To: Design. Subject: six-axis industrial robot arm, kick-off

Casting and moulding shops want one machine that handles parts and trims their edges, because they can't staff two shifts of hand trimming. We will offer a floor-standing six-axis arm on its own pedestal, with a trimming spindle. We plan 1,500 a year.

**Performance**
- Payload 50 kg, tool included. Permitted load moments: 216 N m about each of the first two wrist axes, 147 N m about the last.
- Reach at least 1,950 mm from the vertical axis to the wrist centre, all round the machine.
- At least 160°/s on the three main axes, 220°/s on the first two wrist axes and 320°/s on the last.
- Return to a taught point within ±0.1 mm.
- Spindle: 10,000 rpm or more, with an 18 mm ball burr on an 8 mm shank.

**Site**
- The robot's foot stands at least 200 mm above the floor, clear of chips. Everything that doesn't turn, cables apart, fits in 1 m × 1 m.
- At most 850 kg installed, for a one-tonne hoist.
- Indoors, 5 to 40 °C, in trimming dust. Two shifts.

**Interfaces**
- Tool face to ISO 9409-1-80-6-M8. M20 floor anchors.
- Our controller gives 200 V three-phase, 4 kW averaged over a cycle.
- Customers need 20 signal wires and an 8 mm air hose at the elbow.

**Safety**
- ISO 10218-1 applies. If control is lost, the three main axes must be held mechanically against full drive torque.

**Cost**
- Works cost under €19,000 without controller.

**Who makes it**
We are a mid-sized robot builder with machining, gear cutting, grinding, sheet metal, welding, paint and assembly. Our usual suppliers cover plastics, forgings, extrusions, every kind of casting, heat treatment, plating, electronics, motors and transmission parts.

**Design reasoning**

**What 50 kg asks of each joint**

I call the axes S (swivel), L (lower arm), U (elbow), R (roll), B (bend) and T (tool). The load weighs 490 N, so 216 N m lets its centre lie 0.44 m from the wrist axes, and 147 N m lets it lie 0.30 m from T.

The shoulder sits 240 mm ahead of S. The lower arm is 870 long, and the wrist centre lies 1,025 forward of the elbow and 250 above it, or 1,055 in a straight line. Reach is 240 + 870 + 1,055 = 2,165 mm.

I estimate 70 kg for the lower arm, 85 for the elbow with its motors, and 45 for forearm and wrist. Stretched out level, L must hold 9.81 × (70 × 0.435 + 85 × 0.95 + 45 × 1.57) + 490 × 2.365 = 2,940 N m. I add about 11% for harness, covers and heavy castings, and take a cautious 3,280. U must hold 9.81 × (85 × 0.08 + 45 × 0.7) + 490 × 1.495 = 1,110 N m, or about 1,230 with the same 11%.

**Where the motors ride**

The elbow motor could sit at the shoulder and work the forearm through a rod. Motor and reducer weigh 29 kg, so this would save 29 × 9.81 × 0.87 = 250 N m at L, about 8%. It would add a second link with its bearings, and limit the elbow's travel. I put the motor on the elbow axis.

The B and T motors could sit at the wrist. Their 9.6 kg would add 100 N m at U, leaving nothing of its rated torque, and their leads would twist in the dust. Instead, three identical motors sit behind the forearm, and concentric shafts run through the forearm. The wrist then holds no wires. The price is more gears, and their backlash.

**Torque against speed**

All joints use bought cycloidal reducers, whose own main bearings carry the links; at B, a ball bearing in the fork's other cheek helps. I allow 85% efficiency, and round the ratings down.

- **S:** 18.6 N m × 124.4 × 0.85 = 1,960 N m rated. The controller holds the peak to the 5,000 that the reducer permits. With about 650 kg m² at full reach, 180°/s takes 3.14 × 650 / 5,000 = 0.4 s.
- **L:** 23.5 × 169.9 × 0.85 = 3,390 N m rated, 6,500 peak. A ratio of 125 would give only 2,500 and couldn't hold the load. At 170 the motor turns at 5,040 rpm for 178°/s, close to its 5,100 limit.
- **U:** 8.34 × 171.7 × 0.85 = 1,210 N m rated, 2,750 peak, also 178°/s.
- **R, B, T:** 3.4 N m through 89, 81 and 59 gives about 250, 230 and 170 N m, against 216, 216 and 147. Speeds are 250, 250 and 360°/s.

**A full turn, and still a hard stop**

A fixed S stop with a 40 mm buffer on each side would cost (28 + 2 × 40) / 247 rad = 25° of turn, before counting its block. So the head's dog swings a lever on the base from one buffer to the other, and S keeps ±180°. Beyond that, the lever's steel ring is trapped between dog and base. The S motor's own peak, 54 × 124.4 × 0.85 = 5,710 N m, squeezes it with 5,710 / 0.226 = 25 kN. With a 26 mm hole the 48 mm ring would reach about 360 MPa, over the 345 that its S355 bears, so the hole is 22 mm, which gives about 260.

At L and U, lugs on the lower arm meet cupped buffers. The polyurethane takes a slow run-in, and a steel cup then takes the rest. At L, with the drive at its permitted peak, that is (6,500 + 3,280) / 0.165 = 59 kN on a 40/34 mm cup, or 59,000 / 349 = 169 MPa. The L motor's own peak would give (10,100 + 3,280) / 0.165 / 349 = 232 MPa, just over yield for S235 bar of that size, so the cups are S355, good for 345 MPa. A crash at speed destroys the cup or lever, and both are cheap to renew.

**Castings, and a plate pedestal**

Base, head, lower arm, elbow casing and wrist base are sand-cast in ductile iron. Welded versions would need many pieces and much fitting. Die-casting tools of this size can't be paid off over 1,500 a year. Sand casting asks for 1.5° of draft and even walls: about 13 mm in the base and head, about 9 in the lower arm. The thick L stop block is cored out for the same reason.

The forearm, wrist body and gear cover are sand-cast A356, since their weight loads both U and L. The forearm tube is 114 mm outside and 98 inside. Even U's whole peak gives 2,750,000 / 66,000 = 42 MPa there.

The pedestal is laser-cut S235, welded: an 800 mm square floor plate, a 430 mm box and a 25.4 mm top plate. It stands 232 mm high.

**Gears to the cost aim**

Spur gears are hobbed and bevel gears milled, all from 16MnCr5 and case-hardened; bearing seats and seal tracks are ground. I leave the tooth flanks unground to save cost. That needs backlash of 0.1 × module in each spur mesh. Bevel pairs are set with shims.

**The tool end**

The tool flange is turned C45. Six M8 on a 35 mm circle hold it to the T reducer, with an estimated grip of 430 N m against a 425 peak. That margin is too thin for an estimate, so two 8 mm dowels back the screws; the grip must still be worked out from their preload, and tested. The spindle is a bought 80 mm, 1.5 kW unit, held by pieces sawn from aluminium profile and machined from bar. The inverter limits it to 12,000 rpm, because I estimate that the long burr whirls at 21,000.

**Cables through the middle**

A harness outside the base would wrap round it as S turns. Mine rises through a 60 mm tube on the S axis, where about 0.7 m of free trunk takes ±180°. It loops at shoulder and elbow, and runs inside the lower arm between them. It carries 23 user wires and an 8 mm air hose. The spindle's lead runs in its own conduit, which slides through rings along the forearm. It wears first, so it unplugs at the elbow. The spindle's supply is the exception at the base: it reaches the head by a conduit from outside, which needs slack on the floor for S's whole turn.

**Building and servicing**

The pedestal is anchored through its top plate, then the base is bolted on. S reducer, head and S motor follow, then the L reducer, lower arm and L motor, then the elbow. The T shaft goes into the elbow, the forearm follows with the B tube, and the wrist, shimmed on the bench, slides on until its splines engage. The harness is laid through open hubs, and split covers close round it. Motors come out from behind their flanges. Grease ports lie on outside faces, though the tool must come off to reach T's outlet, and each joint has a pair of 6 mm gauge holes for its zero.

**Check against the brief**

- **Payload and moments:** to be tested. L has only 3% over my cautious estimate. U has 9% over its bare load, but falls 2% short once that gets L's allowance, so it needs lighter links or a stronger motor unless weighing clears it. B has 6% in hand before the wrist's own weight, and 85% may be too hopeful for the long gear trains to B and T. Weigh the links and load-test the castings.
- **Reach:** met, 2,165 mm against 1,950, all round. With L beyond 125° the arm can strike the power plug behind the base, so the controller must bar those poses. Lost control would still let it hit this live plug, and no stop at L prevents that, as the folded forearm reaches the plug even with L at 90°. So the controller must cut the drives' power as soon as a core there breaks or touches earth, to be shown before release.
- **Speed:** the motors' rpm limits allow 178°/s or more on the main axes, and 250 and 360 at the wrist. Near those limits L and U have little voltage left for torque, so the speeds with full load are to be tested.
- **±0.1 mm:** missed when a point is approached from either side. S alone loses (0.2/108 + 0.2/54) / 31.1 × 2,165 = 0.39 mm. From one side only, to be tested before release. So the controller must end each move to a taught point from the same side, at some cost in cycle time.
- **Spindle:** met, 12,000 rpm against 10,000, with the burr asked for.
- **Foot height and floor space:** met, 232 mm against 200; the sockets reach 413 mm from the axis, so the depth is 400 + 413 = 813 mm of the 1,000, and the width 800.
- **Mass:** met by estimate: robot 550, pedestal 173 and tool 10 make 733 kg of the 850.
- **Dust, temperature, two shifts:** to be tested. For two shifts, the life of reducers, bearings and gears must first be worked out from the work cycle's mean torque. In some wrist poses the conduit bends to about 46 mm where it should have 70. Its guides or length must change, and until then programs must avoid those poses.
- **Tool face, anchors, elbow services:** met, with six M8 on an 80 mm circle, eight 22 mm holes for M20 anchors, and 23 wires and an 8 mm hose at the elbow.
- **200 V, 4 kW:** the six axes run on 200 V, but the spindle needs its own 220 V inverter. It must be fed from the controller's 200 V, which is enough: at half its 24,000 rpm the spindle takes about 110 V. The axis motors' ratings add up to 10.7 kW, and the spindle adds about 0.75 kW at that speed, so the cycle average is to be tested.
- **Hard stops and ISO 10218-1:** missed at full drive torque; the rest is to be tested, and assessed with the controller. If the controller's torque limit fails too, the cups and the S lever's ring bear the motors' own peaks by calculation. The sharp inner corner of the L stop's block would yield a little, as I estimate 285 MPa there even at the permitted torque. The cups crush only at 345 × 349 = 120 kN or more, so the block's corner needs a radius, still to be sized for that load, and U's block and the arm's lugs must be checked at it. The S lever's ring crushes at about 345 × 25.4 × 13² / 17.5 = 85 kN, at which the head's dog and the base's anvils must be checked. Otherwise a crash could break the castings first. All these must be proved at their loads before release. The model still has the sharp corner. Stopping from full speed must be shown as well. With the power cut, the motors' brakes hold the arm: L's must bear up to 3,280 / 169.9 = 19 N m, which its supplier has yet to confirm. After a crash the tool flange may have slipped slightly, so T's zero is checked.
- **Volume:** the processes suit 1,500 a year. Section the first heads and lower arms at their thickest places.
- **Cost:** not costed, so the €19,000 stays open until all pieces and the assembly are priced. Unground flanks, shared wrist motors, sand castings and laser-cut plate serve it.

design.py (build123d, millimetres) builds the pieces and their assembly, and ends with product, the parts list, where each made piece names the folder of its shop programs. Its other words: bodies: what moves as one, the first standing still; joins: how the copies of a body hold; joints: a tree, each at 0 in the pose drawn; stops: copies that meet at the end of a range; couples: gears, screws, belts and cables; followers: pushed along until they touch; cables: drawn only; order: each copy with the way it comes from, and how far; show: about six seconds of the product at work; stands: false if it is held, hung or bolted down; mounted: what a wall, door or bench holds; pushed: stays until it is moved on; carries: the load of its use; yearly: how many are made in a year; spec: the ratings, loads, sizes and flows of such a product; drives: what moves each axis; tools: tool points with their payload; harnesses: wires and cables with their ends, holds and runs, cut to length. Part 1 of 4:

FILE: design.py
"""Six-axis handling arm of 50 kg payload on a welded pedestal, with a trimming spindle."""

import math
from contextlib import contextmanager
from functools import cache
from typing import NamedTuple

from build123d import *


# ---------------------------------------------------------------- Axes and pose
SHOULDER_X, SHOULDER_Z = -240, 540
LOWER_ARM, ELBOW_RISE, FOREARM, HAND = 870, 250, 1025, 175
POSE = {"S": -65, "L": 29, "U": -14, "R": 0, "B": -47, "T": 13}
RANGE = {"S": (-180, 180), "L": (-90, 135), "U": (-80, 161), "R": (-360, 360), "B": (-125, 125), "T": (-360, 360)}  # U between its castings: -170 to 251 against the horizon
FLOOR_SIDE, FLOOR_T = 800, 19.05
TOP_SIDE, TOP_T = 515, 25.4
BOX_SIDE, BOX_H, BOX_T = 430, 188, 9.53
PEDESTAL_H = FLOOR_T + BOX_H + TOP_T

# ---------------------------------------------------------------- Shop sizes
DRAFT = 1.5
LEAD_IN = 0.5
RAMP, RAMP_ANGLE = 3, 30  # the lead-in of a bore that an O-ring enters
SLIP = 0.06  # comes off a spigot or shaft that slides into its bore
K5 = 0.012  # the interference of a ball bearing's tight ring; a small bearing with two tight rings has half of it on each
SLIDING = 0.008  # the play of its other ring, which goes home by hand
REGISTER = 0.03  # comes off a motor's pilot, which centres its pinion in the mesh
BACKLASH = 0.05  # modules off each spur tooth: 0.1 x module a mesh takes up the pilots' play, and the growth and run-out of hardening
BEVEL_PLAY, SPLINE_PLAY = 0.075, 0.02  # off each tooth of a bevel gear, whose mesh is shimmed, and of a sliding spline
THIN, SHEET, PLATE, THICK = 1.9, 3.04, 4.76, 6.35
PORT_PITCH, PLUG_PITCH = 1.5, 1  # M20 x 1.5 ports, and M10 x 1 grease plugs
PITCH = {3: 0.5, 4: 0.7, 5: 0.8, 6: 1, 8: 1.25, 10: 1.5, 12: 1.75, 20: 2.5}
TAP_DRILL = {3: 2.5, 4: 3.3, 5: 4.2, 6: 5, 8: 6.8, 10: 8.5, 12: 10.2, 20: 17.5}
CLEAR = {3: 3.4, 4: 4.5, 5: 5.5, 6: 6.6, 8: 9, 10: 11, 12: 13.5, 20: 22}
CAP_HEAD = {3: (5.5, 2.5), 4: (7, 3), 5: (8.5, 4), 6: (10, 5), 8: (13, 6), 10: (16, 8), 12: (18, 10), 20: (30, 17)}  # ISO 4762: head, key
WAYS = {"+X": (1, 0, 0), "-X": (-1, 0, 0), "+Y": (0, 1, 0), "-Y": (0, -1, 0), "+Z": (0, 0, 1), "-Z": (0, 0, -1)}


def facing(way, x=0, y=0, z=0):
    """The plane of a face that looks this way."""
    return Plane((x, y, z), x_dir=(0, 1, 0) if "X" in way else (1, 0, 0), z_dir=WAYS[way])


def polar(r, degrees):
    return r * math.cos(math.radians(degrees)), r * math.sin(math.radians(degrees))


def ring(circle, count, start=0):
    return [polar(circle / 2, start + 360 * k / count) for k in range(count)]


def grid(xs, ys):
    return [(x, y) for x in xs for y in ys]


def both(v):
    return -v, v


def taper(height):
    """What the draft takes off a wall so high."""
    return height * math.tan(math.radians(DRAFT))


def mirrored(half):
    """An outline from its half on the +y side."""
    return [*half, *((x, -y) for x, y in reversed(half) if y)]


class Holes(NamedTuple):
    """Like holes in one face. kind: plain, tapped or reamed; sunk: a counterbore's diameter and depth; fine: a pitch that isn't coarse; jig: of full size right down to a twist drill's cone."""

    face: Plane
    spots: list
    d: float
    depth: float
    kind: str = "plain"
    blind: bool = False
    sunk: tuple = None
    fine: float = 0
    jig: bool = False

    @property
    def pitch(self):
        return self.fine or PITCH.get(self.d, 0.5)

    @property
    def drilled(self):
        """Depth of the drill's full diameter."""
        spare = {"tapped": 2 * self.pitch, "reamed": 0 if self.jig else 2, "plain": 0}[self.kind]
        return self.depth + spare * self.blind

    @property
    def pilot(self):
        return {"tapped": self.d - self.fine if self.fine else TAP_DRILL.get(self.d), "reamed": self.d - 0.2, "plain": self.d}[self.kind]


def tapped(face, spots, size, depth, blind=True, fine=0):
    return Holes(face, spots, size, depth, "tapped", blind, fine=fine)


def grease_port(face, spots, depth, d=6):
    """The thread for a grease gun and its plug, and the passage on into the gears' room."""
    return [tapped(face, spots, 10, 10, fine=PLUG_PITCH), Holes(face, spots, d, depth, blind=True, jig=True)]


def passing(face, spots, size, depth, sunk=0):
    """Clearance holes for cap screws, counterbored so deep."""
    return Holes(face, spots, CLEAR[size], depth, sunk=(math.ceil(CAP_HEAD[size][0] * 1.07), sunk) if sunk else None)


def zero_hole(face):
    """One lies on each side of a joint. At the joint's zero the two are in line and take a two-pin gauge, to which the encoder is set."""
    return Holes(face, [(0, 0)], 6, 7, "reamed", True, jig=True)


class Bore(NamedTuple):
    """A stepped bore from a face: (diameter, depth) for each step. led: the steps that something enters; sealed: the one that takes an O-ring."""

    face: Plane
    steps: list
    led: tuple = (0,)
    sealed: int = None

    def lead_in(self, step):
        """Width and depth of the chamfer at a step's mouth."""
        if step == self.sealed:
            return RAMP * math.tan(math.radians(RAMP_ANGLE)), RAMP
        return (LEAD_IN, LEAD_IN) if step in self.led else (0, 0)


class Round(NamedTuple):
    """A turned shape along z from start: (diameter, where it ends) for each step, outside and inside."""

    start: float
    outer: list
    inner: list = ()

    @property
    def end(self):
        return self.outer[-1][1]

    def side(self, steps, out):
        """(radius, z) along one side, with a lead-in on each edge that stands out."""
        line, z0 = [], self.start
        for k, (d, z1) in enumerate(steps):
            for near, z, way in ((k - 1, z0, 1), (k + 1, z1, -1)):
                proud = d and (near in (-1, len(steps)) or d > 10 and out * (d - steps[near][0]) >= 6 * LEAD_IN)
                line += [(d / 2 - out * LEAD_IN, z), (d / 2, z + way * LEAD_IN)][::way] if proud else [(d / 2, z)]
            z0 = z1
        return line

    def profile(self):
        return self.side(self.outer, 1) + self.side(self.inner or [(0, self.end)], -1)[::-1]


class Teeth(NamedTuple):
    """Involute teeth of 20 degrees between two heights; one tooth lies on +x. play: what comes off a tooth that isn't a spur gear's."""

    module: float
    count: int
    start: float
    end: float
    play: float = None

    @property
    def backlash(self):
        return round(BACKLASH * self.module, 3) if self.play is None else self.play

    @property
    def radius(self):
        return self.module * self.count / 2

    @property
    def tip(self):
        return self.module * (self.count + 2)

    def half_angle(self, r):
        involute = lambda a: math.tan(a) - a
        pressure = math.radians(20)
        here = math.acos(min(1, self.radius * math.cos(pressure) / r))
        return (math.pi * self.module / 2 - self.backlash) / 2 / self.radius + involute(pressure) - involute(here)

    def outline(self, heights=(-1.25, -0.6, 0, 0.5, 1)):
        radii = [self.radius + h * self.module for h in heights]
        return [polar(r, 360 * k / self.count + side * math.degrees(self.half_angle(r))) for k in range(self.count) for side in (-1, 1) for r in radii[::-side]]

    def socket(self):
        """The inner spline that slides over these teeth."""
        return self._replace(play=0).outline((-0.9, -0.4, 0, 0.5, 1.15))


class Bevel(NamedTuple):
    """Straight stub bevel teeth for shafts at right angles. The apex is the origin, the body lies toward +z, a gap on +x."""

    module: float
    count: int
    mate: int
    toe: float = 0.76  # the small end, as a share of the cone's length

    def point(self, height, across=0, share=1):
        """A point on the back cone, so high above the pitch circle, drawn toward the apex by share."""
        cone = math.atan2(self.count, self.mate)
        return Vector(self.module * self.count / 2 + height * math.cos(cone), across, self.module * self.mate / 2 - height * math.sin(cone)) * share

    def flank(self):
        """(height, half width) of a gap, from its root out past the tip."""
        spur = Teeth(self.module, self.count / math.cos(math.atan2(self.count, self.mate)), 0, 0, BEVEL_PLAY)
        radii = [spur.radius + h * self.module for h in (-0.5, -0.1, 0.3, 0.65, 1.1)]
        line = [polar(r, math.degrees(math.pi / spur.count - spur.half_angle(r))) for r in radii]
        return [(-self.module, line[0][1] - 0.13 * self.module), *((x - spur.radius, y) for x, y in line)]

    def crown(self):
        """(radius, z) of the blank: root and tip at the small end, tip and root at the large end."""
        corners = [self.point(h * self.module, 0, share) for h, share in ((-1.1, self.toe), (0.8, self.toe), (0.8, 1), (-1.1, 1))]
        return [(p.X, p.Z) for p in corners]


class Key(NamedTuple):
    """A DIN 6885 parallel key on the +x side of a shaft, about a height along it; its flanks fit without play."""

    shaft: float
    width: float
    height: float
    length: float
    middle: float

    @property
    def floor(self):
        return self.shaft / 2 - 0.6 * self.height

    @property
    def roof(self):
        return self.floor + self.height + 0.3


# ---------------------------------------------------------------- Features, each added to the part in hand
def outline(points, plane=Plane.XY, radius=0):
    """A sketch of one polygon, with rounded corners."""
    turning = sum(a[0] * b[1] - a[1] * b[0] for a, b in zip(points, [*points[1:], points[0]]))
    with BuildSketch(plane) as shape:
        Polygon(*(points if turning > 0 else points[::-1]), align=None)
        if radius:
            fillet(shape.vertices(), radius)
    return shape.sketch


def oblong(x0, x1, y0, y1, plane=Plane.XY, radius=0):
    return outline([(x0, y0), (x1, y0), (x1, y1), (x0, y1)], plane, radius)


def discs(d, spots=((0, 0),), plane=Plane.XY):
    with BuildSketch(plane) as shape:
        with Locations(*spots):
            Circle(d / 2)
    return shape.sketch


def spun(profile, plane=Plane.XY):
    """A solid of (radius, z) points about the plane's normal."""
    with BuildPart() as solid:
        revolve(outline(profile, Plane.XZ), Axis.Z)
    return plane.location * solid.part


def turn(shape):
    revolve(outline(shape.profile(), Plane.XZ), Axis.Z)


def drill(*patterns):
    for holes in patterns:
        mouth = [(holes.sunk[0] / 2, 0), (holes.sunk[0] / 2, -holes.sunk[1]), (holes.d / 2, -holes.sunk[1])] if holes.sunk else [(holes.d / 2, 0)]
        point = holes.pilot / 2 * math.tan(math.radians(31 if holes.jig else 20))
        foot = [(holes.pilot / 2, -holes.depth), (holes.pilot / 2, -holes.drilled), (0, -holes.drilled - point)] if holes.blind else [(0, -holes.depth)]
        hole = spun([(0, 0), *mouth, (holes.d / 2, -holes.depth), *dict.fromkeys(foot)])
        with Locations(*(holes.face.location * Pos(spot) for spot in holes.spots)):
            add(hole, mode=Mode.SUBTRACT)


def bore(*bores):
    for hole in bores:
        line, top = [(0, 0)], 0
        for k, (d, depth) in enumerate(hole.steps):
            wide, deep = hole.lead_in(k)
            line += [(d / 2 + wide, -top)] * bool(wide) + [(d / 2, -top - deep), (d / 2, -depth)]
            top = depth
        add(spun([*line, (0, -top)], hole.face), mode=Mode.SUBTRACT)


def back_face(face, inside, outside):
    extrude(discs(outside, plane=face) - discs(inside, plane=face), 8, mode=Mode.SUBTRACT)


def hob(*rings):
    for teeth in rings:
        with BuildSketch(Plane.XY.offset(teeth.start)) as gaps:
            Circle(teeth.tip / 2 + 1)
            Polygon(*teeth.outline((-1.25, -0.6, 0, 0.5, 1.05)), align=None, mode=Mode.SUBTRACT)
        extrude(gaps.sketch, teeth.end - teeth.start, mode=Mode.SUBTRACT)


def broach_spline(teeth, shape):
    extrude(outline(teeth.socket(), Plane.XY.offset(shape.start)), shape.end - shape.start, mode=Mode.SUBTRACT)


def broach_keyway(key, start, end):
    extrude(oblong(0, key.roof, *both(key.width / 2), Plane.XY.offset(start)), end - start, mode=Mode.SUBTRACT)


def key_shape(key, under=0):
    with BuildSketch(facing("+X", key.floor, 0, key.middle)) as shape:
        SlotOverall(key.length - under, key.width, rotation=90)
    return shape.sketch


def mill_keyseat(key):
    extrude(key_shape(key), key.height, mode=Mode.SUBTRACT)


def drafted(sketch, ahead, behind=0, mode=Mode.ADD):
    """Extrudes from a parting, with draft on each side."""
    for amount in (ahead, -behind):
        if amount:
            extrude(sketch, amount, taper=DRAFT, mode=mode)


def flat_piece(sketch, thickness, *patterns):
    with BuildPart() as piece:
        extrude(sketch, thickness)
        drill(*patterns)
    return piece.part


def turned_piece(shape, *patterns):
    with BuildPart() as piece:
        turn(shape)
        drill(*patterns)
    return piece.part


# ================================================================ Bought units
class Motor(NamedTuple):
    """An AC servomotor with brake and absolute encoder. Its flange bears on z = 0 and its shaft points to +z."""

    kw: float
    rpm: int  # at which its back-EMF nears the supply's 200 V
    square: float
    circle: float
    screw: int
    pilot: float
    flange: float
    body: float
    lengths: tuple  # stator, brake, encoder
    cap: float
    key: Key
    shaft: float  # its length
    end_screw: int
    torque: tuple  # rated, peak
    amps: float  # at the rated torque
    plug: int  # the thread of its power socket
    kg: float
    rear_sockets: bool = False

    @property
    def label(self):
        return f"AC servo motor 200 V {self.kw} kW {self.amps} A, {self.rpm} rpm at most, with 24 V brake, absolute encoder and shaft seal"

    @property
    def spots(self):
        return ring(self.circle, 4, 45)

    @property
    def shaft_tap(self):
        return tapped(Plane.XY.offset(self.shaft), [(0, 0)], self.end_screw, 3 * self.end_screw)

    @property
    def levels(self):
        return [-sum(self.lengths[: k + 1]) for k in range(3)]

    @property
    def brake_d(self):
        return self.body - 2 if self.rear_sockets else round(0.84 * self.body)

    def sockets(self):
        """The mouths of the power and the encoder socket."""
        stator, brake, back = self.levels
        if self.rear_sockets:
            return facing("-Z", self.body / 2 - 12, 0, brake - 16), facing("-Z", -10, 0, back - 10)
        return facing("+X", self.brake_d / 2 + 12, 0, (stator + brake) / 2), facing("+X", self.cap / 2 + 22, 0, (brake + back) / 2)


S_MOTOR = Motor(3.0, 4000, 180, 200, 12, 114.3, 18, 156, (108, 42, 32), 104, Key(32, 10, 8, 28, 24), 45, 8, (18.6, 54), 24, 40, 19)
L_MOTOR = S_MOTOR._replace(kw=3.7, rpm=5100, lengths=(138, 45, 35), torque=(23.5, 70), amps=38, kg=23)
U_MOTOR = Motor(1.3, 5100, 134, 145, 8, 110, 12, 130, (150, 55, 40), 72, Key(22, 6, 6, 24, 22), 40, 6, (8.34, 24), 14, 23, 10)
WRIST_MOTOR = Motor(0.9, 5100, 100, 115, 6, 80, 10, 98, (86, 28, 28), 66, Key(16, 5, 5, 16, 16), 30, 5, (3.4, 10), 6, 17, 4.8, True)


def servo_stator(motor):
    length, side, cut = motor.lengths[0], motor.body / 2, motor.body * 0.2
    with BuildPart() as stator:
        with BuildSketch():
            Rectangle(motor.square, motor.square)
            Circle(motor.circle / 2 + 1.25 * motor.screw, mode=Mode.INTERSECT)
        extrude(amount=-motor.flange)
        with BuildSketch(Plane.XY.offset(-motor.flange)) as frame:
            Rectangle(motor.body, motor.body)
            chamfer(frame.vertices(), cut)
            with Locations(*motor.spots):
                Circle(motor.screw * 1.2, mode=Mode.SUBTRACT)
        extrude(amount=motor.flange - length)
        with BuildSketch(Plane.XY.offset(-motor.flange - 12)):  # flutes along the lamination stack
            with PolarLocations(side, 4), GridLocations(0, motor.body / 5, 1, 3):
                Rectangle(3, 5)
        extrude(amount=motor.flange + 24 - length, mode=Mode.SUBTRACT)
        turn(Round(-1, [(motor.pilot - REGISTER, 4)]))
        add(spun(Round(-length - 1, [(motor.key.shaft + SLIP, 14 - length), (motor.body * 0.55 + 1, -16), (motor.key.shaft + SLIP, 5)]).profile()), mode=Mode.SUBTRACT)
        drill(passing(Plane.XY, motor.spots, motor.screw, motor.flange))
    return stator.part


def socket_shell(mouth, outer, inner, length):
    extrude(discs(outer, plane=mouth), -length)
    extrude(discs(inner, plane=mouth), -2, mode=Mode.SUBTRACT)


def servo_brake(motor):
    top, foot, _ = motor.levels
    with BuildPart() as brake:
        extrude(discs(motor.brake_d, plane=Plane.XY.offset(top)), foot - top)
        fillet(brake.edges().sort_by(Axis.Z)[0], 4)
        extrude(discs(motor.body * 0.6 + 2, plane=Plane.XY.offset(top)), -10.3, mode=Mode.SUBTRACT)
        extrude(discs(13, plane=Plane.XY.offset(top)), foot - top, mode=Mode.SUBTRACT)
        socket_shell(motor.sockets()[0], motor.plug + 1, motor.plug - 2, 22)
    return brake.part


def servo_encoder(motor):
    _, top, foot = motor.levels
    with BuildPart() as encoder:
        with BuildSketch(Plane.XY.offset(top)):
            Circle(motor.cap / 2)
            with Locations((motor.cap / 2, 0)):
                if motor.rear_sockets:
                    Rectangle(16, motor.cap, mode=Mode.SUBTRACT)
                else:
                    RectangleRounded(24, 38, 5)
        extrude(amount=foot - top)
        chamfer(encoder.faces().sort_by(Axis.Z)[0].edges(), 3)
        extrude(discs(44, plane=Plane.XY.offset(top)), -18, mode=Mode.SUBTRACT)
        socket_shell(motor.sockets()[1], 14, 10, 12)
    return encoder.part


def servo_rotor(motor):
    """Shaft with its key, magnet core, brake disc and code disc."""
    stator, brake, _ = motor.levels
    d = motor.key.shaft - 0.02
    with BuildPart() as rotor:
        turn(Round(brake - 12, [(38, brake - 9), (12, stator - 10), (motor.body * 0.6, stator - 4), (d, stator + 14.2), (motor.body * 0.55, -16.2), (d, motor.shaft)]))
        extrude(key_shape(motor.key, 0.04), motor.key.height)
        drill(motor.shaft_tap)
    return rotor.part


class Reducer(NamedTuple):
    """A two-stage cycloidal reducer with its own main bearings. The case flange bears on z = 0; lobes and pins are left undrawn."""

    label: str
    pilot: tuple  # diameter, length
    flange: tuple  # diameter, thickness
    body: tuple  # diameter, top
    bolts: tuple  # circle, count, size
    carrier: tuple  # diameter, foot, top
    turns: int  # of its input or cranks against the carrier, for one turn of the joint
    kg: float
    limit: float  # N m permitted in starting, stopping and holding; its life is reckoned from the mean torque of the work cycle

    @property
    def spots(self):
        return ring(*self.bolts[:2], 180 / self.bolts[1])


# Sizes of the reducers
S_REDUCER = Reducer("hollow cycloidal reducer 374 mm", (310, 30), (374, 32), (318, 70), (346, 16, 12), (290, -30, 90), 60, 58, 5000)
L_REDUCER = Reducer("cycloidal reducer 274 mm, ratio 169.9", (226, 25), (274, 30), (230, 78), (252, 16, 10), (190, -10, 85), 40, 31, 6500)
U_REDUCER = Reducer("cycloidal reducer 244 mm, ratio 171.7", (195, 22), (244, 24), (200, 66), (222, 16, 10), (164, -9, 73), 40, 19, 2750)
R_REDUCER = Reducer("hollow cycloidal reducer 176 mm, ratio 51", (130, 12), (176, 14), (142, 41), (160, 16, 6), (112, -10, 43), 50, 6.5, 975)
B_REDUCER = Reducer("cycloidal reducer 160 mm, ratio 41", (128, 22), (160, 12), (124, 22), (145, 12, 6), (104, -28, 24), 41, 5, 850)
T_REDUCER = Reducer("cycloidal reducer 122 mm, ratio 59", (86, 7), (122, 33), (118, 36), (107, 8, 5), (72, -6, 38), 58, 2.9, 425)
S_CARRIER_SPOTS = [polar(134, a) for a in (18, 30, 42, 62, 82, 102, 122, 134, 230, 242, 253, 264, 275, 286, 312)]  # the first and the last flank the S motor, on the side that the arm lifts
L_CARRIER_SPOTS = [polar(80, middle + 16 * (k - 2.5)) for middle in (60, 180, 300) for k in range(6)]
U_CARRIER_SPOTS = [polar(68, middle + 20 * (k - 1.5)) for middle in (60, 180, 300) for k in range(4)]
R_CARRIER_SPOTS, B_CARRIER_SPOTS = ring(90, 12, 15), ring(88, 12, 15)
T_CARRIER_SPOTS, T_DOWEL_SPOTS = [polar(17.5, middle + 52 * (k - 1)) for middle in (90, 270) for k in range(3)], ring(40, 2)  # all within the tool flange's recess
TUBE_SPOTS = ring(90, 4, 45)
S_CARRIER_TAPS = [tapped(Plane.XY.offset(S_REDUCER.carrier[2]), S_CARRIER_SPOTS, 12, 22), tapped(facing("-Z", z=S_REDUCER.carrier[1]), TUBE_SPOTS, 5, 13)]
L_CARRIER_TAPS = tapped(Plane.XY.offset(L_REDUCER.carrier[2]), L_CARRIER_SPOTS, 12, 24)
U_CARRIER_TAPS = tapped(Plane.XY.offset(U_REDUCER.carrier[2]), U_CARRIER_SPOTS, 12, 20)
T_CARRIER_TAPS = tapped(Plane.XY.offset(T_REDUCER.carrier[2]), T_CARRIER_SPOTS, 8, 12)
T_CARRIER_DOWELS = Holes(T_CARRIER_TAPS.face, T_DOWEL_SPOTS, 8, 10, "reamed", True)
S_CRANK, L_CRANK, U_CRANK = Teeth(2, 28, 63, 75), Teeth(1, 76, -24, -12), Teeth(1, 64, -21, -11)
S_SUN, S_WHEEL = Teeth(2, 54, 0, 12), Teeth(2, 108, 42, 56)  # the neck between them lets the sun's hob run out
S_PINION, L_PINION, U_PINION = Teeth(2, 27, 65, 81), Teeth(1, 18, 77, 92), Teeth(1, 15, 72, 85)  # and so do the necks behind these
R_KEY, B_KEY, SMALL_KEY = Key(58, 8, 5, 11, -55), Key(20, 6, 6, 20, 58), Key(15, 5, 5, 12, 72)
SEAL_GROOVE_Z, CORD, T_SUNK, ECCENTRIC = -10, 3, 5.5, 32
S_OUTLET = grease_port(Plane(Rot(0, 0, 135) * facing("+X", S_REDUCER.flange[0] / 2, 0, 12).location), [(0, 0)], 39)  # the S grease leaves through the case, below the gears


def cycloid_ring(teeth, sun, outside, play=0):
    """The case's pins and the lobed discs' rims, as one plain ring that reaches in to the cranks' eccentrics"""
    return spun(Round(30 - play, [(outside, 40 + play)], [(2 * (teeth.radius + sun.radius - play) + ECCENTRIC + 2, 40 + play)]).profile())


def reducer_case(unit, groove=False, sunk=0, outlet=(), gears=None):
    bore_d, race = unit.carrier[0] + 0.1, unit.flange[1] - 2
    with BuildPart() as case:
        turn(Round(-unit.pilot[1], [(unit.pilot[0] - SLIP, 0), unit.flange, unit.body], [(bore_d, 1.85), (bore_d + 8, race + 0.15), (bore_d, unit.body[1])]))
        if gears:
            add(cycloid_ring(*gears, bore_d + 4))
        if groove:
            r = unit.pilot[0] / 2
            revolve(oblong(r - 0.8 * CORD, r, SEAL_GROOVE_Z - 2, SEAL_GROOVE_Z + 2, Plane.XZ), Axis.Z, mode=Mode.SUBTRACT)
        top = unit.body[1] if sunk else unit.flange[1]
        drill(passing(Plane.XY.offset(top), unit.spots, unit.bolts[2], top, sunk), *outlet)
    return case.part


def carrier_shape(unit, inner):
    d, foot, top = unit.carrier
    return Round(foot, [(d, 2), (d + 8, unit.flange[1] - 2), (d, top)], inner)


def crank_shape(unit, teeth, play=0):
    """A crankshaft with the collar of its eccentrics."""
    _, foot, top = unit.carrier
    return Round(min(teeth.start, foot + 8) - play, [(22 + play, 10 - 2 * play), (ECCENTRIC + play, 40 + 2 * play), (22 + play, max(teeth.end, top - 8) + play)])


def crank_seats(unit, teeth, sun):
    with Locations(*ring(2 * (teeth.radius + sun.radius), 3)):
        add(spun(crank_shape(unit, teeth, 0.08).profile()), mode=Mode.SUBTRACT)


def reducer_crank(unit, teeth):
    with BuildPart() as crank:
        turn(crank_shape(unit, teeth))
        extrude(outline(teeth.outline(), Plane.XY.offset(teeth.start)), teeth.end - teeth.start)
    return crank.part


def make_s_reducer_carrier():
    top = S_REDUCER.carrier[2]
    with BuildPart() as carrier:
        turn(carrier_shape(S_REDUCER, [(76, S_CRANK.start - 2), (236, top)]))
        crank_seats(S_REDUCER, S_CRANK, S_SUN)
        drill(*S_CARRIER_TAPS)
    return carrier.part


def arm_carrier(unit, teeth, sun, taps):
    top = unit.carrier[2]
    with BuildPart() as carrier:
        turn(carrier_shape(unit, [(32, top)]))
        crank_seats(unit, teeth, sun)
        add(cycloid_ring(teeth, sun, unit.body[0], 0.2), mode=Mode.SUBTRACT)
        drill(taps)
    return carrier.part


def make_r_reducer_carrier():
    _, foot, top = R_REDUCER.carrier
    return turned_piece(carrier_shape(R_REDUCER, [(58.08, 4.85), (66.08, 25.15), (58.08, top)]), passing(Plane.XY.offset(top), R_CARRIER_SPOTS, 8, top - foot))


def make_r_reducer_input():
    with BuildPart() as sleeve:
        turn(Round(-65, [(57.96, -63.1), (55, -61), (57.96, -49), (64, -12), (58, 5), (66, 25), (58, 40)], [(47 - K5, -58.6), (SNAP_RING[1], -57), (47 - K5, -50), (43, 40)]))
        mill_keyseat(R_KEY)
    return sleeve.part


def make_b_reducer_carrier():
    _, foot, top = B_REDUCER.carrier
    with BuildPart() as carrier:
        turn(carrier_shape(B_REDUCER, [(34.08, -15.15), (42.08, 5.15), (34.08, top)]))
        turn(Round(foot - 3, [(72 - SLIP, foot + 1)], [(50, foot + 1)]))
        drill(passing(Plane.XY.offset(top), B_CARRIER_SPOTS, 6, top - foot, 3))
    return carrier.part


def keyed_input(shape, key):
    with BuildPart() as sleeve:
        turn(shape)
        broach_keyway(key, shape.start, shape.inner[0][1])
    return sleeve.part


def make_b_reducer_input():
    return keyed_input(Round(-30, [(34, -15), (42, 5), (34, 12)], [(20, 6), (CLEAR[6], 12)]), B_KEY)


def make_t_reducer_carrier():
    top = T_REDUCER.carrier[2]
    return turned_piece(carrier_shape(T_REDUCER, [(26.08, -0.15), (32.08, 12.15), (26.08, 21), (14, top)]), T_CARRIER_TAPS, T_CARRIER_DOWELS)


def make_t_reducer_input():
    return keyed_input(Round(-8, [(26, 0), (32, 12), (26, 20)], [(15, 15), (CLEAR[5], 20)]), SMALL_KEY)


BEARINGS = {"6310": (50, 110, 27), "6814": (70, 90, 10), "6003": (17, 35, 10), "6807": (35, 47, 7), "6808": (40, 52, 7), "6802": (15, 24, 5), "6803": (17, 26, 5), "6902": (15, 28, 7), "6912": (60, 85, 13), "6001": (12, 28, 8)}
CIRCLIPS = {15: (14.3, 1, 2.2, 3.6), 35: (33, 1.5, 3.9, 5.6), 50: (47, 2, 5.1, 6.9), 58: (55, 2, 5.6, 7.3), 70: (67, 2.5, 6.6, 8.1)}  # DIN 471: groove, thickness, width of the ring and of its lugs
BORE_CLIP = (29.4, 1.2, -2.9, -4.6)  # DIN 472, for a bore of 28: it stands inward from its groove
SERRATED = {4: (4.3, 8, 0.5), 5: (5.3, 10, 0.6), 8: (8.4, 15, 0.8)}  # DIN 6798 A, pressed flat: inside, outside, thickness
SPIRAL_RING = (37.5, 45.6, 1.7)  # two turns without lugs, in the DIN 471 groove of a 40 shaft: groove, outside, thickness
SNAP_RING, SNAP_GAP = (43.6, 48.2, 1.5), 8  # SB 47, behind the B tube's locating bearing; inside, groove, thickness


def bearing_ring(number, inner):
    """One ring of a ball bearing; the row of balls is a ridge on the inner one."""
    d, outside, width = BEARINGS[number]
    middle, ball = (d + outside) / 4, min((outside - d) / 10, width / 4)
    wall, edge, split = (d / 2, d / 2 + 0.3, middle - 0.02) if inner else (outside / 2, outside / 2 - 0.3, middle + 0.02)
    half = [(wall, 0.3), (edge, 0), (split, 0), (split, width / 2 - ball)]
    return spun([*half, (split + ball, width / 2), *((r, width - z) for r, z in half[::-1])])


def plain_ring(inside, outside, thickness):
    with BuildPart() as washer:
        with BuildSketch():
            Circle(outside / 2)
            Circle(inside / 2, mode=Mode.SUBTRACT)
        extrude(amount=thickness)
    return washer.part


def circlip(groove, thickness, width, lug):
    r, gap = groove / 2, groove / 16
    with BuildPart() as clip:
        add(plain_ring(*sorted((groove, groove + 2 * lug)), thickness))
        extrude(oblong(-groove, 0, *both(gap + abs(lug))), thickness, mode=Mode.INTERSECT)
        add(plain_ring(*sorted((groove, groove + 2 * width)), thickness))
        extrude(oblong(-groove, 0, *both(gap)), thickness, mode=Mode.SUBTRACT)
        eye = math.degrees(math.asin((gap + abs(lug) / 2) / (r + lug / 2)))
        extrude(discs(0.4 * abs(lug), [polar(r + lug / 2, 180 + a) for a in both(eye)]), thickness, mode=Mode.SUBTRACT)
    return clip.part


def make_spiral_ring():
    _, outside, thickness = SPIRAL_RING
    with BuildPart() as coil:
        add(plain_ring(*SPIRAL_RING))
        for z, side in ((0, -1), (thickness / 2, 1)):  # its two ends, beside the crimp between the turns
            extrude(oblong(-outside, 0, side, 5 * side, Plane.XY.offset(z)), thickness / 2, mode=Mode.SUBTRACT)
    return coil.part


def make_snap_ring():
    _, groove, thickness = SNAP_RING
    with BuildPart() as snap:
        add(plain_ring(*SNAP_RING))
        extrude(oblong(-groove, 0, *both(SNAP_GAP / 2)), thickness, mode=Mode.SUBTRACT)
    return snap.part


def oil_seal(shaft, outside, width):
    """Its rubber rim is 0.2 tight in the bore; its open side, +z, faces the grease."""
    r, rim = shaft / 2, outside / 2 + 0.1
    t = (outside - shaft) / 9
    return spun([(r + t / 2, 0), (rim, 0), (rim, width), (rim - t, width), (rim - t, t), (r + 1.5 * t, t), (r + 1.25 * t, width - t / 2), (r, width - t / 2), (r, width - 1.5 * t)])


def o_ring(inside, cord):
    with BuildPart() as seal:
        Torus((inside + cord) / 2, cord / 2)
    return seal.part


def cap_screw(size, length):
    head, key = CAP_HEAD[size]
    edge = size / 10
    with BuildPart() as screw:
        add(spun([(0, -length), (size / 2 - 0.5, -length), (size / 2, 0.5 - length), (size / 2, 0), (head / 2, 0), (head / 2, size - edge), (head / 2 - edge, size), (0, size)]))
        with BuildSketch(Plane.XY.offset(size)):
            RegularPolygon(key / 2, 6, major_radius=False)
        extrude(amount=-0.55 * size, mode=Mode.SUBTRACT)
    return screw.part


def parallel_key(key):
    with BuildPart() as piece:
        with BuildSketch():
            SlotOverall(key.length - 0.04, key.width, rotation=90)
        extrude(amount=key.height)
    return piece.part


def dowel(d, length):
    edge = d / 10
    return spun([(0, 0), (d / 2 - edge, 0), (d / 2, edge), (d / 2, length - edge), (d / 2 - edge, length), (0, length)])


def thin_nut():
    with BuildPart() as nut:
        with BuildSketch():
            RegularPolygon(15, 6, major_radius=False)
            Circle(10, mode=Mode.SUBTRACT)
        extrude(amount=10)
    return nut.part


GRIP_SPOTS, GRIP_FLANGE, GRIP_SLEEVE, GRIP_HOLE = [(0, -44), (0, 44)], 8, 20, 52
CLAMP_SPOTS, CLAMP_H, CONDUIT_D = [(0, -26), (0, 26)], 60, 35
SOCKET_SIZES = {"24B": 130, "16B": 103}  # EN 175301-801 bulkhead housings: their screws lie so far apart, and 32 across
SOCKET_FLANGE, SOCKET_H, SOCKET_DEEP = 5, 28, 14
BATTERY_SPOTS, PORT_STEM, PORT_HOLE = [(-22, 0), (22, 0)], 17, 20.5
USER_SPOTS, USER_FLANGE, USER_THREAD = grid(both(10), both(10)), 3, (7, 14)


def socket_spots(size):
    return grid(both(16), both(SOCKET_SIZES[size] / 2))


def sealing_plug(d, length):
    """DIN 906. It seals in its tapered thread, which is drawn parallel"""
    with BuildPart() as plug:
        turn(Round(-length, [(d, 0)]))
        with BuildSketch():
            RegularPolygon(d / 4, 6, major_radius=False)
        extrude(amount=-length / 2, mode=Mode.SUBTRACT)
    return plug.part


def make_breather():
    with BuildPart() as breather:
        turn(Round(-8, [(10, 13)]))
        with BuildSketch():
            RegularPolygon(5.5, 6, major_radius=False)
        extrude(amount=5)
        extrude(discs(3), 8, both=True, mode=Mode.SUBTRACT)
        extrude(discs(1.5, plane=facing("+X", z=7)), 6, both=True, mode=Mode.SUBTRACT)
    return breather.part


def harness_grip(bundle):
    """A split, flanged bush that squeezes the bundle; its sleeve points to -z."""
    with BuildPart() as grip:
        with BuildSketch():
            SlotOverall(108, 60, rotation=90)
        extrude(amount=GRIP_FLANGE)
        extrude(discs(GRIP_HOLE - 2), -GRIP_SLEEVE)
        r = bundle / 2
        add(spun([(0, -GRIP_SLEEVE), (r + 3, -GRIP_SLEEVE), (r, 6 - GRIP_SLEEVE), (r, GRIP_FLANGE - 6), (r + 3, GRIP_FLANGE), (0, GRIP_FLANGE)]), mode=Mode.SUBTRACT)
        drill(passing(Plane.XY.offset(GRIP_FLANGE), GRIP_SPOTS, 6, GRIP_FLANGE))
    return grip.part


CLAMP_HOLES = passing(Plane.XY.offset(CLAMP_H), CLAMP_SPOTS, 6, CLAMP_H, 10)


def block_clamp(d):
    """A DIN 3015 tube clamp, whose screws pass through both halves and draw them shut; its bore lies along x."""
    with BuildPart() as clamp:
        extrude(oblong(-14, 14, -35, 35, radius=5), CLAMP_H)
        joint = Plane.XY.offset(CLAMP_H / 2)
        extrude(oblong(-15, 15, -36, 36, joint) - oblong(-13, 13, -34, 34, joint, 4), 0.5, both=True, mode=Mode.SUBTRACT)
        extrude(discs(d, plane=facing("+X", z=CLAMP_H / 2)), 15, both=True, mode=Mode.SUBTRACT)
        drill(CLAMP_HOLES)
    return clamp.part


def base_socket(size):
    """Bulkhead housing with its insert and locking lever."""
    half = SOCKET_SIZES[size] / 2
    with BuildPart() as socket:
        extrude(oblong(-22, 22, *both(half + 5), radius=4), SOCKET_FLANGE)
        extrude(oblong(-20, 20, *both(half - 6), radius=4), SOCKET_H)
        extrude(oblong(-17, 17, *both(half - 10), radius=2), -SOCKET_DEEP)
        extrude(oblong(20, 27, *both(half - 14), Plane.XY.offset(12), 2), 10)
        drill(passing(Plane.XY.offset(SOCKET_FLANGE), socket_spots(size), 4, SOCKET_FLANGE))
    return socket.part


def make_user_socket():
    """A receptacle with a square flange: it is wired outside, pushed straight in, and held by four screws."""
    with BuildPart() as socket:
        turn(Round(-PORT_STEM, [(20, USER_THREAD[1])]))
        extrude(oblong(*both(13.5), *both(13.5), radius=4), USER_FLANGE)
        extrude(discs(16, plane=Plane.XY.offset(USER_THREAD[1])), -4, mode=Mode.SUBTRACT)
        drill(passing(Plane.XY.offset(USER_FLANGE), USER_SPOTS, 3, USER_FLANGE))
    return socket.part


def flute_cap(cap, start, end):
    with BuildSketch(Plane.XY.offset(start)) as flutes:
        with PolarLocations(cap / 2 + 0.6, 12):
            Circle(1.5)
    extrude(flutes.sketch, end - start, mode=Mode.SUBTRACT)


def make_socket_cap():
    with BuildPart() as cap:
        turn(Round(USER_THREAD[0], [(32, 18)], [(20, USER_THREAD[1]), (0, 18)]))
        flute_cap(32, USER_THREAD[0], 18)
    return cap.part


def capped_port(cap):
    """A panel port with an M20 stem, under its screw cap."""
    with BuildPart() as port:
        turn(Round(-PORT_STEM, [(20, 0), (cap - 3, 5), (cap, 18)]))
        flute_cap(cap, 5, 18)
    return port.part


def make_battery():
    with BuildPart() as pack:
        extrude(oblong(-27, 27, -8, 8, radius=3), 2)
        extrude(oblong(-16, 16, -21, 21, radius=4), 18)
        drill(passing(Plane.XY.offset(2), BATTERY_SPOTS, 3, 2))
    return pack.part


def make_standoff():
    return plain_ring(3, 4.2, 8)


def make_tie_mount():
    with BuildPart() as mount:
        extrude(oblong(-11, 11, -8, 8, radius=3), 12)
        drill(passing(Plane.XY.offset(12), [(0, 0)], 5, 12, 6))
    return mount.part


def make_conduit_holder():
    """A ring with a trumpet mouth at each end, on a foot; its bore lies along x."""
    with BuildPart() as holder:
        extrude(oblong(-34, 34, -13, 13, radius=5), 8)
        add(spun([(34, -12), (34, 12), (32, 12), (27.5, 7), (25.5, 2), (25.5, -2), (27.5, -7), (32, -12)], facing("+X", z=34.5)))
        drill(passing(Plane.XY.offset(8), [(y, x) for x, y in CLAMP_SPOTS], 6, 8, 4))
    return holder.part


def make_guide_ring():
    """A loop beside its screw, through which the conduit slides along x."""
    with BuildPart() as guide:
        extrude(oblong(-7, 19, -8, 8, radius=3), 6)
        add(spun([(32, -6), (32, 6), (28, 6), (24.5, 2), (24.5, -2), (28, -6)], facing("+X", 12, 0, 32.5)))
        drill(passing(Plane.XY.offset(6), [(0, 0)], 5, 6))
    return guide.part


SPINDLE_D, SPINDLE_BACK, SPINDLE_NOSE, CUTTER_TIP = 80, -112, 135, 243
COLLET_CONE = [(5.6, 141), (8, 158)]  # ISO 15488 ER16


def make_spindle_body():
    with BuildPart() as body:
        turn(Round(SPINDLE_BACK, [(76, -92), (SPINDLE_D, 85), (72, 102), (54, SPINDLE_NOSE)], [(0, -80), (20.06, -60), (40, 70), (20.06, SPINDLE_NOSE)]))
        socket_shell(facing("-Z", z=SPINDLE_BACK - 14), 22, 16, 15)
        cap = facing("-Z", z=SPINDLE_BACK)
        extrude(discs(9, [spot for k, spot in enumerate(ring(54, 12)) if k % 3], cap), -12, mode=Mode.SUBTRACT)  # the cooling air goes in here
        extrude(discs(5, ring(63, 8), Plane.XY.offset(102)), -12, mode=Mode.SUBTRACT)  # and out round the nose
        extrude(discs(7, ring(62, 4), cap), 3)  # the cap's screws
        extrude(discs(3, ring(62, 4), cap.offset(3)), -2, mode=Mode.SUBTRACT)
    return body.part


def make_spindle_rotor():
    with BuildPart() as rotor:
        turn(Round(-78, [(20, -59.8), (39, 69.8), (20, 145), (22, 158)], [(0, 138), (10, 158)]))
        add(spun([(0, 141), *COLLET_CONE, (0, 158)]), mode=Mode.SUBTRACT)
    return rotor.part


def make_collet():
    with BuildPart() as collet:
        add(spun([(3.99, 141), *COLLET_CONE, (8.4, 161), (6, 164), (3.99, 164)]))
        with BuildSketch(Plane.XY.offset(144)), PolarLocations(0, 3):
            Rectangle(20, 0.6)
        extrude(amount=20, mode=Mode.SUBTRACT)
    return collet.part


def make_collet_nut():
    with BuildPart() as nut:
        with BuildSketch(Plane.XY.offset(148)):
            RegularPolygon(12.5, 6, major_radius=False)
        extrude(amount=16)
        add(spun([(0, 148), (11, 148), (11, 161), (8.4, 161), (6, 164), (0, 164)]), mode=Mode.SUBTRACT)
    return nut.part


def make_burr():
    with BuildPart() as burr:
        extrude(discs(8, plane=Plane.XY.offset(140)), CUTTER_TIP - 140)
        with Locations((0, 0, CUTTER_TIP)):
            Sphere(9)
    return burr.part


# ================================================================ Pedestal
FOOT_BOLTS = grid(both(160), both(160)) + grid(both(125), both(192.5))
FOOT_DOWELS = grid(both(170), [195])
ANCHORS = grid(both(172), both(75)) + grid(both(75), both(172))  # for the site's M20 floor anchors, inside the box: set through the top plate, retightened through the hand holes
HAND_HOLE = (240, 120)  # in each of the two far walls
TOP_PLATE_HOLES = [tapped(Plane.XY.offset(TOP_T), FOOT_BOLTS, 20, TOP_T, False), Holes(Plane.XY.offset(TOP_T), FOOT_DOWELS, 12, TOP_T, "reamed")]


def floor_plate_outline():
    return oblong(*both(FLOOR_SIDE / 2), *both(FLOOR_SIDE / 2), radius=4) - discs(CLEAR[20], ANCHORS)


def top_plate_outline():
    return oblong(*both(TOP_SIDE / 2), *both(TOP_SIDE / 2), radius=4) - discs(45, ANCHORS)


def pedestal_wall_outline():
    return oblong(-BOX_SIDE / 2, BOX_SIDE / 2 - BOX_T, 0, BOX_H)


def access_wall_outline():
    return pedestal_wall_outline() - Pos(0, BOX_H / 2) * oblong(*both(HAND_HOLE[0] / 2), *both(HAND_HOLE[1] / 2), radius=40)


def make_floor_plate():
    return flat_piece(floor_plate_outline(), FLOOR_T)


def make_top_plate():
    return flat_piece(top_plate_outline(), TOP_T, *TOP_PLATE_HOLES)


def make_pedestal_wall():
    return flat_piece(pedestal_wall_outline(), BOX_T)


def make_access_wall():
    return flat_piece(access_wall_outline(), BOX_T)


# ================================================================ Overtravel stops of the three main axes
# A buffer cushions a slow run-in; squeezed by a fifth, it leaves the drive's peak torque and the arm's weight to steel: a cup round it at L and U, the lever's ring at S
# A crash at speed crushes that cup or ring, which is then renewed with its buffer
BUFFER, SQUEEZE, CUP_FLOOR = Round(-16, [(8, 0), (30, 40)]), 8, 4
STOP_CUP = Round(0, [(40, CUP_FLOOR + BUFFER.end - SQUEEZE)], [(8.5, CUP_FLOOR), (34, CUP_FLOOR + BUFFER.end - SQUEEZE)])
OVERTRAVEL = 5  # degrees past the range, at which a lug lies flat on its cup; it meets the buffer 3 before
LUG_HALF, LUG_PAST, STOP_Y, STOP_TOP, STOP_HALF, STOP_BACKING = 18, 23, 81, 102, 26, 26


def make_stop_cup():
    return turned_piece(STOP_CUP)


def buffer_tap(seat):
    return tapped(seat, [(0, 0)], BUFFER.outer[0][0], 2 - BUFFER.start)


class Stop(NamedTuple):
    """A block cast on a face round its joint, with a cupped buffer on each end at radius r. At the ends of the range, the lower arm's lugs stand at the two angles."""

    face: Plane
    r: float
    angles: tuple

    def ends(self):
        return [(Rot(0, 0, angle + way * OVERTRAVEL), way) for angle, way in zip(self.angles, (1, -1))]

    @property
    def taps(self):
        height = STOP_Y - self.face.origin.Y
        return [buffer_tap(Plane(self.face.location * lug * Pos(self.r, way * (LUG_HALF + STOP_CUP.end), height) * Rot(way * (90 - DRAFT), 0, 0))) for lug, way in self.ends()]

    def root(self, inward=0, flank=0, end=0, radius=5):
        """Its outline on the face, drawn so much further in toward the joint; or that of a pocket in it, inside flanks and ends so thick."""
        aside = LUG_HALF + STOP_CUP.end - taper(STOP_Y - self.face.origin.Y)
        corners = [(lug * Pos(along, way * (aside + end))).position for lug, way in self.ends() for along in (90, 400)[::way]]
        with BuildSketch(self.face) as block:
            Circle(math.hypot(self.r + STOP_HALF, aside) - flank)
            Circle(math.hypot(self.r - STOP_HALF, aside) - inward + flank, mode=Mode.SUBTRACT)
            Polygon(*corners, align=None, mode=Mode.INTERSECT)
            fillet(block.vertices(), radius)
        return block.sketch


# ================================================================ Base: its face is z = 0, its connector box lies toward +y
FOOT_HALF, FOOT_FRONT, FOOT_BACK, FOOT_T = 200, -228, 227, 31
DRUM_R, DRUM_H = 195, 165
BASE_BACK, BASE_BOX_H, BASE_WALL = 380, 200, 13
BASE_WINDOW = (120, 65)  # half sizes
BASE_BEVEL = 12  # on the box's rear top edge, which the lower arm passes at the end of L
BASE_TOP, BASE_SOLE, BASE_REAR = facing("+Z", z=DRUM_H), facing("-Z"), facing("+Y", 0, BASE_BACK, BASE_BOX_H / 2)
PANEL_SPOTS = grid((-131, 0, 131), both(77)) + grid(both(131), [0])
BASE_SEAT = Bore(BASE_TOP, [(S_REDUCER.pilot[0], 42)], sealed=0)
BASE_CASE_TAPS = tapped(BASE_TOP, S_REDUCER.spots, 12, 22)
BASE_BOLT_HOLES = Holes(facing("+Z", z=FOOT_T + 9), FOOT_BOLTS, CLEAR[20], FOOT_T + 9, sunk=(40, 11))
BASE_DOWEL_HOLES = Holes(BASE_SOLE, [(x, -y) for x, y in FOOT_DOWELS], 12, FOOT_T, "reamed")
# The box's front wall, over the neck, faces the window; it takes the harness's hanger and the three earth screws
BASE_LINTEL, HANGER_SPAN = facing("+Y", 0, FOOT_BACK + 14, 142), 44
BASE_HANGER_TAPS = tapped(BASE_LINTEL, grid(both(HANGER_SPAN / 2), [0]), 6, 13)
BASE_EARTH_TAP, BASE_BOND_TAPS = tapped(BASE_LINTEL, [(62, 0)], 8, 14), tapped(BASE_LINTEL, grid((-52, -72), [0]), 5, 12)
BASE_PANEL_TAPS = tapped(BASE_REAR, PANEL_SPOTS, 6, 11)
BASE_ZERO = zero_hole(facing("-X", 2 - DRUM_R, 0, 140))
# The head's dog swings a lever on the connector box against one buffer or the other, which leaves S its full turn
# The ring at the lever's tip then lands on an anvil just outside the dog's circle, and lies trapped between the two
LEVER_SEAT, LEVER_BOSS, LUG_RISE = facing("+Z", 0, 315, 222), 60, 30

LEVER_LENGTH, LEVER_HALF, LEVER_T, LEVER_EYE, LEVER_RING, LEVER_BUFFER_AT = 98, 14, 25.4, 36, (22, 48), -52  # the ring bears the S motor's own peak
LEVER_SWING, LEVER_SOLID, ANVIL_ANGLE = 31, 40, 10  # the lever on its buffer and on its anvil, and the slant of the anvil's face
LEVER_RING_HOLE = Holes(Plane.XY.offset(LEVER_T), [(0, -LEVER_LENGTH)], LEVER_RING[0], LEVER_T)
LEVER_END_PLAY = 1.5  # under the post's head, so that the thickest hot-rolled plate swings freely
STOP_POST = Round(-14, [(30 - SLIP, 0), (LEVER_EYE - 0.4, LEVER_T + LEVER_END_PLAY), (48, 32)], [(CLEAR[12], 19), (20, 32)])
BASE_POST_SEAT = Bore(LEVER_SEAT, [(30, 15)])
BASE_POST_TAP = tapped(LEVER_SEAT.offset(-15), [(0, 0)], 12, 20, False)
BASE_STOP_TAPS = [buffer_tap(Plane(LEVER_SEAT.location * Rot(0, 0, way * LEVER_SWING) * Pos(way * (LEVER_HALF + BUFFER.end), LEVER_BUFFER_AT, LEVER_T / 2) * Rot(0, way * (DRAFT - 90), 0))) for way in both(1)]


@cache
def base_blank():
    with BuildPart() as blank:
        add(spun([(0, 0), (DRUM_R + 1, 0), (DRUM_R - 3, DRUM_H - 8), (DRUM_R - 6, DRUM_H - 5), (DRUM_R - 6.2, DRUM_H), (0, DRUM_H)], Plane.XY.rotated((0, 0, 90))))
        with BuildPart():  # the bulge in front, blended into the drum
            with BuildSketch() as plan:
                add(oblong(-100, 100, -217, -100, radius=24))
                Circle(DRUM_R - 1)
                fillet([v for v in plan.vertices() if abs(v.X) > 99 and -180 < v.Y < -100], 40)
            drafted(plan.sketch, DRUM_H - 7)
            fillet(faces().sort_by(Axis.Z)[-1].edges(), 16)
        with BuildPart():
            drafted(oblong(-96, 96, 120, 260, radius=14), DRUM_H - 10)
            fillet(faces().sort_by(Axis.Z)[-1].edges(), 8)
        with BuildPart():
            drafted(oblong(-150, 150, FOOT_BACK - 3, BASE_BACK + 40, radius=18), BASE_BOX_H)
            fillet(faces().sort_by(Axis.Z)[-1].edges(), 9)
            split(bisect_by=BASE_REAR, keep=Keep.BOTTOM)
            split(bisect_by=Plane((0, BASE_BACK, BASE_BOX_H - BASE_BEVEL), z_dir=(0, 1, 1)), keep=Keep.BOTTOM)
        with BuildPart():
            drafted(oblong(-FOOT_HALF, FOOT_HALF, FOOT_FRONT, FOOT_BACK, radius=30), FOOT_T)
            fillet(faces().sort_by(Axis.Z)[-1].edges(), 3)
        roof = facing("+Z", 0, LEVER_SEAT.origin.Y, BASE_BOX_H - 4)
        rise = LEVER_SEAT.origin.Z - roof.origin.Z
        drafted(discs(LEVER_BOSS, plane=roof), rise)
        under = taper(rise + LEVER_T / 2)
        seat = Rot(0, 0, LEVER_SWING) * Pos(LEVER_HALF + BUFFER.end - under, LEVER_BUFFER_AT)
        anvil = Pos(polar(LEVER_LENGTH, LEVER_SOLID - 90)) * Rot(0, 0, ANVIL_ANGLE) * Pos(LEVER_RING[1] / 2 - under, 0)
        corners = [(frame * Pos(spot)).position for frame, spot in ((anvil, (0, 26)), (anvil, (0, -7)), (anvil, (45, -7)), (seat, (50, -26)), (seat, (28, 22)), (seat, (0, 22)), (seat, (0, -21)))]
        for way in both(1):  # a lug for each buffer and anvil
            drafted(outline([(way * p.X, p.Y) for p in corners], roof, 3), rise + LUG_RISE)
    return blank.part


@cache
def base_room():
    """The core: drum, bulge, neck and connector box, out through the sole, the seat and the window."""
    inner, seat = DRUM_R - BASE_WALL - 2, S_REDUCER.pilot[0] / 2 - 4
    with BuildPart() as room:
        add(spun([(0, -5), (inner, -5), (inner, DRUM_H - 55), (seat, DRUM_H - 32), (seat, DRUM_H + 5), (0, DRUM_H + 5)]))
        for x, y0, y1, z0, z1 in ((84, -202, -120, FOOT_T, 128), (80, 130, 270, BASE_WALL, 130), (133, BASE_LINTEL.origin.Y, BASE_BACK - 18, BASE_WALL, BASE_BOX_H - BASE_WALL)):
            with BuildPart():
                extrude(oblong(-x, x, y0, y1, Plane.XY.offset(z0)), z1 - z0)
                fillet(edges(), 10)
        extrude(oblong(*both(BASE_WINDOW[0]), *both(BASE_WINDOW[1]), BASE_REAR.offset(12), 8), -40)
    return room.part


def make_base():
    with BuildPart() as base:
        add(base_blank())
        add(base_room(), mode=Mode.SUBTRACT)
        bore(BASE_SEAT, BASE_POST_SEAT)
        drill(BASE_CASE_TAPS, BASE_BOLT_HOLES, BASE_DOWEL_HOLES, BASE_PANEL_TAPS, BASE_POST_TAP, *BASE_STOP_TAPS, BASE_ZERO)
        drill(BASE_HANGER_TAPS, BASE_EARTH_TAP, BASE_BOND_TAPS)
    return base.part


def stop_lever_outline():
    with BuildSketch() as lever:
        Circle(LEVER_EYE / 2 + 16)
        with Locations((0, -LEVER_LENGTH / 2)):
            Rectangle(2 * LEVER_HALF, LEVER_LENGTH)
        with Locations((0, -LEVER_LENGTH)):
            Circle(LEVER_RING[1] / 2)
        fillet([v for v in lever.vertices() if abs(v.X) < LEVER_HALF + 1], 10)
        Circle(LEVER_EYE / 2, mode=Mode.SUBTRACT)
    return lever.sketch


def make_stop_lever():
    return flat_piece(stop_lever_outline(), LEVER_T, LEVER_RING_HOLE)


def make_stop_post():
    return turned_piece(STOP_POST)


class Angle(NamedTuple):
    """A bent bracket, its outer corner on the y axis. Its foot, along x, is screwed down; its leg, along z, carries a clamp on the outside."""

    foot: float
    spots: list
    clamp_at: float
    half: float = 35
    bend: float = 7

    @property
    def leg(self):
        return self.clamp_at + 16

    @property
    def taps(self):
        return tapped(Plane((0, 0, self.clamp_at), x_dir=WAYS["+Z"], z_dir=WAYS["-X"]), CLAMP_SPOTS, 6, THICK, False)


# The trunk hangs free between a clamp under the hanger in the base and one on the mast over the head's deck
HANGER_DROP, MAST_Y = 59, 50
HANGER = Angle(HANGER_DROP + 8, grid([HANGER_DROP], both(HANGER_SPAN / 2)), 38)
MAST = Angle(60, grid((28, 50), both(22)), 207)


def angle_bracket(angle):
    with BuildPart() as bracket:
        with BuildSketch(Plane.XZ) as side:
            Polygon((0, 0), (angle.foot, 0), (angle.foot, THICK), (THICK, THICK), (THICK, angle.leg), (0, angle.leg), align=None)
            fillet(side.vertices().sort_by_distance((0, 0, 0))[0], angle.bend + THICK)
            fillet(side.vertices().sort_by_distance((THICK, THICK, 0))[0], angle.bend)
        extrude(amount=angle.half, both=True)
        drill(passing(Plane.XY.offset(THICK), angle.spots, 6, THICK), angle.taps)
    return bracket.part


def make_harness_hanger():
    return angle_bracket(HANGER)


def make_harness_mast():
    return angle_bracket(MAST)


# The connector plate and what it carries
POWER_AT, ENCODER_AT, USER_AT, AIR_AT, HATCH_AT, EARTH_AT = (-48, -36), (-62, 36), (18, 44), (18, 5), (80, 0), (-40, 0)
HATCH_SPOTS, BOARD_SPOTS = grid(both(24), both(58)), grid(both(21), both(17))
BOARD_AT, BATTERY_AT, BOARD_SIZE, BOARD_T = (0, -25), (0, 26), (52, 44), 1.6
STANDOFF_SPOTS = [(x + BOARD_AT[0], y + BOARD_AT[1]) for x, y in BOARD_SPOTS]
PANEL_SOCKETS = {size: Plane(Pos(*at, PLATE) * Rot(0, 0, turned)) for size, at, turned in (("24B", POWER_AT, -90), ("16B", ENCODER_AT, 90))}  # their levers face away from each other
PANEL_SOCKET_TAPS = [tapped(face, socket_spots(size), 4, PLATE, False) for size, face in PANEL_SOCKETS.items()]
PANEL_USER_TAPS = tapped(facing("+Z", *USER_AT, PLATE), USER_SPOTS, 3, PLATE, False)
PANEL_HATCH_TAPS = tapped(facing("+Z", *HATCH_AT, PLATE), HATCH_SPOTS, 4, PLATE, False)
PANEL_EARTH_TAP = tapped(facing("-Z", *EARTH_AT), [(0, 0)], 4, PLATE, False)
HATCH_BATTERY_TAPS = tapped(facing("+Z", *BATTERY_AT, SHEET), BATTERY_SPOTS, 3, SHEET, False)
HATCH_STANDOFF_HOLES = Holes(Plane.XY.offset(SHEET), STANDOFF_SPOTS, 4.2, SHEET)


def connector_plate_outline():
    with BuildSketch() as plate:
        RectangleRounded(282, 174, 8)
        for at, length in zip((POWER_AT, ENCODER_AT), SOCKET_SIZES.values()):
            with Locations(at):
                RectangleRounded(length - 18, 35, 2, mode=Mode.SUBTRACT)
        with Locations(HATCH_AT):
            RectangleRounded(64, 102, 4, mode=Mode.SUBTRACT)
        with Locations(USER_AT, AIR_AT):
            Circle(PORT_HOLE / 2, mode=Mode.SUBTRACT)
        with Locations(*PANEL_SPOTS):
            Circle(CLEAR[6] / 2, mode=Mode.SUBTRACT)
    return plate.sketch


def make_connector_plate():
    return flat_piece(connector_plate_outline(), PLATE, *PANEL_SOCKET_TAPS, PANEL_USER_TAPS, PANEL_HATCH_TAPS, PANEL_EARTH_TAP)


def battery_cover_outline():
    return oblong(-40, 40, -66, 66, radius=6) - discs(CLEAR[4], HATCH_SPOTS)


def make_battery_cover():
    return flat_piece(battery_cover_outline(), SHEET, HATCH_BATTERY_TAPS, HATCH_STANDOFF_HOLES)


def make_battery_board():
    return flat_piece(oblong(*both(BOARD_SIZE[0] / 2), *both(BOARD_SIZE[1] / 2)) - discs(3.2, BOARD_SPOTS), BOARD_T)


# ================================================================ S axis: tube, centre gear and input gear
CENTRE_GEAR_Z = DRUM_H + S_CRANK.start
TUBE_RING_Z, S_BEARING_Z = 68.3, 19
CABLE_TUBE = Round(-99, [(100.5, -93), (76 - SLIP, 0), (70 - SLIDING, S_WHEEL.end), (CIRCLIPS[70][0], S_WHEEL.end + 2.65), (70 - SLIP, 67), (66.8, 69.65), (70 - SLIP, 75)], [(60, 75)])
CABLE_TUBE_HOLES = passing(facing("-Z", z=CABLE_TUBE.start), TUBE_SPOTS, 5, 6)
CENTRE_GEAR = Round(0, [(S_SUN.tip, S_SUN.end), (102, S_WHEEL.start), (S_WHEEL.tip, S_WHEEL.end)], [(90 - K5, 10), (84, S_WHEEL.end - 10), (90 - K5, S_WHEEL.end)])
S_INPUT = Round(7, [(50 - SLIP, S_BEARING_Z - 2.15), (CIRCLIPS[50][0], S_BEARING_Z), (50 + K5, 46), (58, 49), (48, S_PINION.start), (S_PINION.tip, S_PINION.end)],
                [(S_MOTOR.key.shaft, S_MOTOR.shaft), (CLEAR[8], 72), (15, S_PINION.end)])


def keyway_end(motor):
    return motor.key.middle + motor.key.length / 2 + 1


def input_gear(shape, teeth, motor):
    """A pinion whose hub is keyed on a motor's shaft, and drawn against its end by one screw."""
    with BuildPart() as gear:
        turn(shape)
        hob(teeth)
        broach_keyway(motor.key, shape.start, keyway_end(motor))
    return gear.part


def make_cable_tube():
    return turned_piece(CABLE_TUBE, CABLE_TUBE_HOLES)


def make_tube_bush():
    """Pressed into each mouth of the cable tube; its rounded lip keeps the harness off the steel."""
    r = CABLE_TUBE.inner[0][0] / 2 + 0.02
    with BuildPart() as bush:
        with BuildSketch(Plane.XZ) as half:
            Polygon((r - 3, -11), (r + 9, -11), (r + 9, 0), (r, 0), (r, 19), (r - 1, 20), (r - 2, 20), (r - 3, 16), align=None)
            fillet(half.vertices().sort_by_distance((r - 3, -11, 0))[0], 10)
        revolve(axis=Axis.Z)
    return bush.part


def make_centre_gear():
    with BuildPart() as gear:
        turn(CENTRE_GEAR)
        hob(S_SUN, S_WHEEL)
    return gear.part


def make_s_input_gear():
    return input_gear(S_INPUT, S_PINION, S_MOTOR)


# ================================================================ Head: about the S axis, z from the base's sole, the arm toward -x
CHEEK_IN, CHEEK_OUT, CHEEK_WALL, WELL_X, WELL_Y = 10, -215, 13, -101, -154
CHEEK_ROOT = [(-379, 540), (-360, 610), (-310, 660), (-240, 679), (-170, 662), (-95, 626), (-15, 592), (65, 544), (140, 476), (190, 405), (200, 335), (186, 280),
              (120, 267), (0, 266), (-120, 266), (-240, 267), (-320, 274), (-368, 312), (-387, 375), (-375, 440), (-373, 490)]
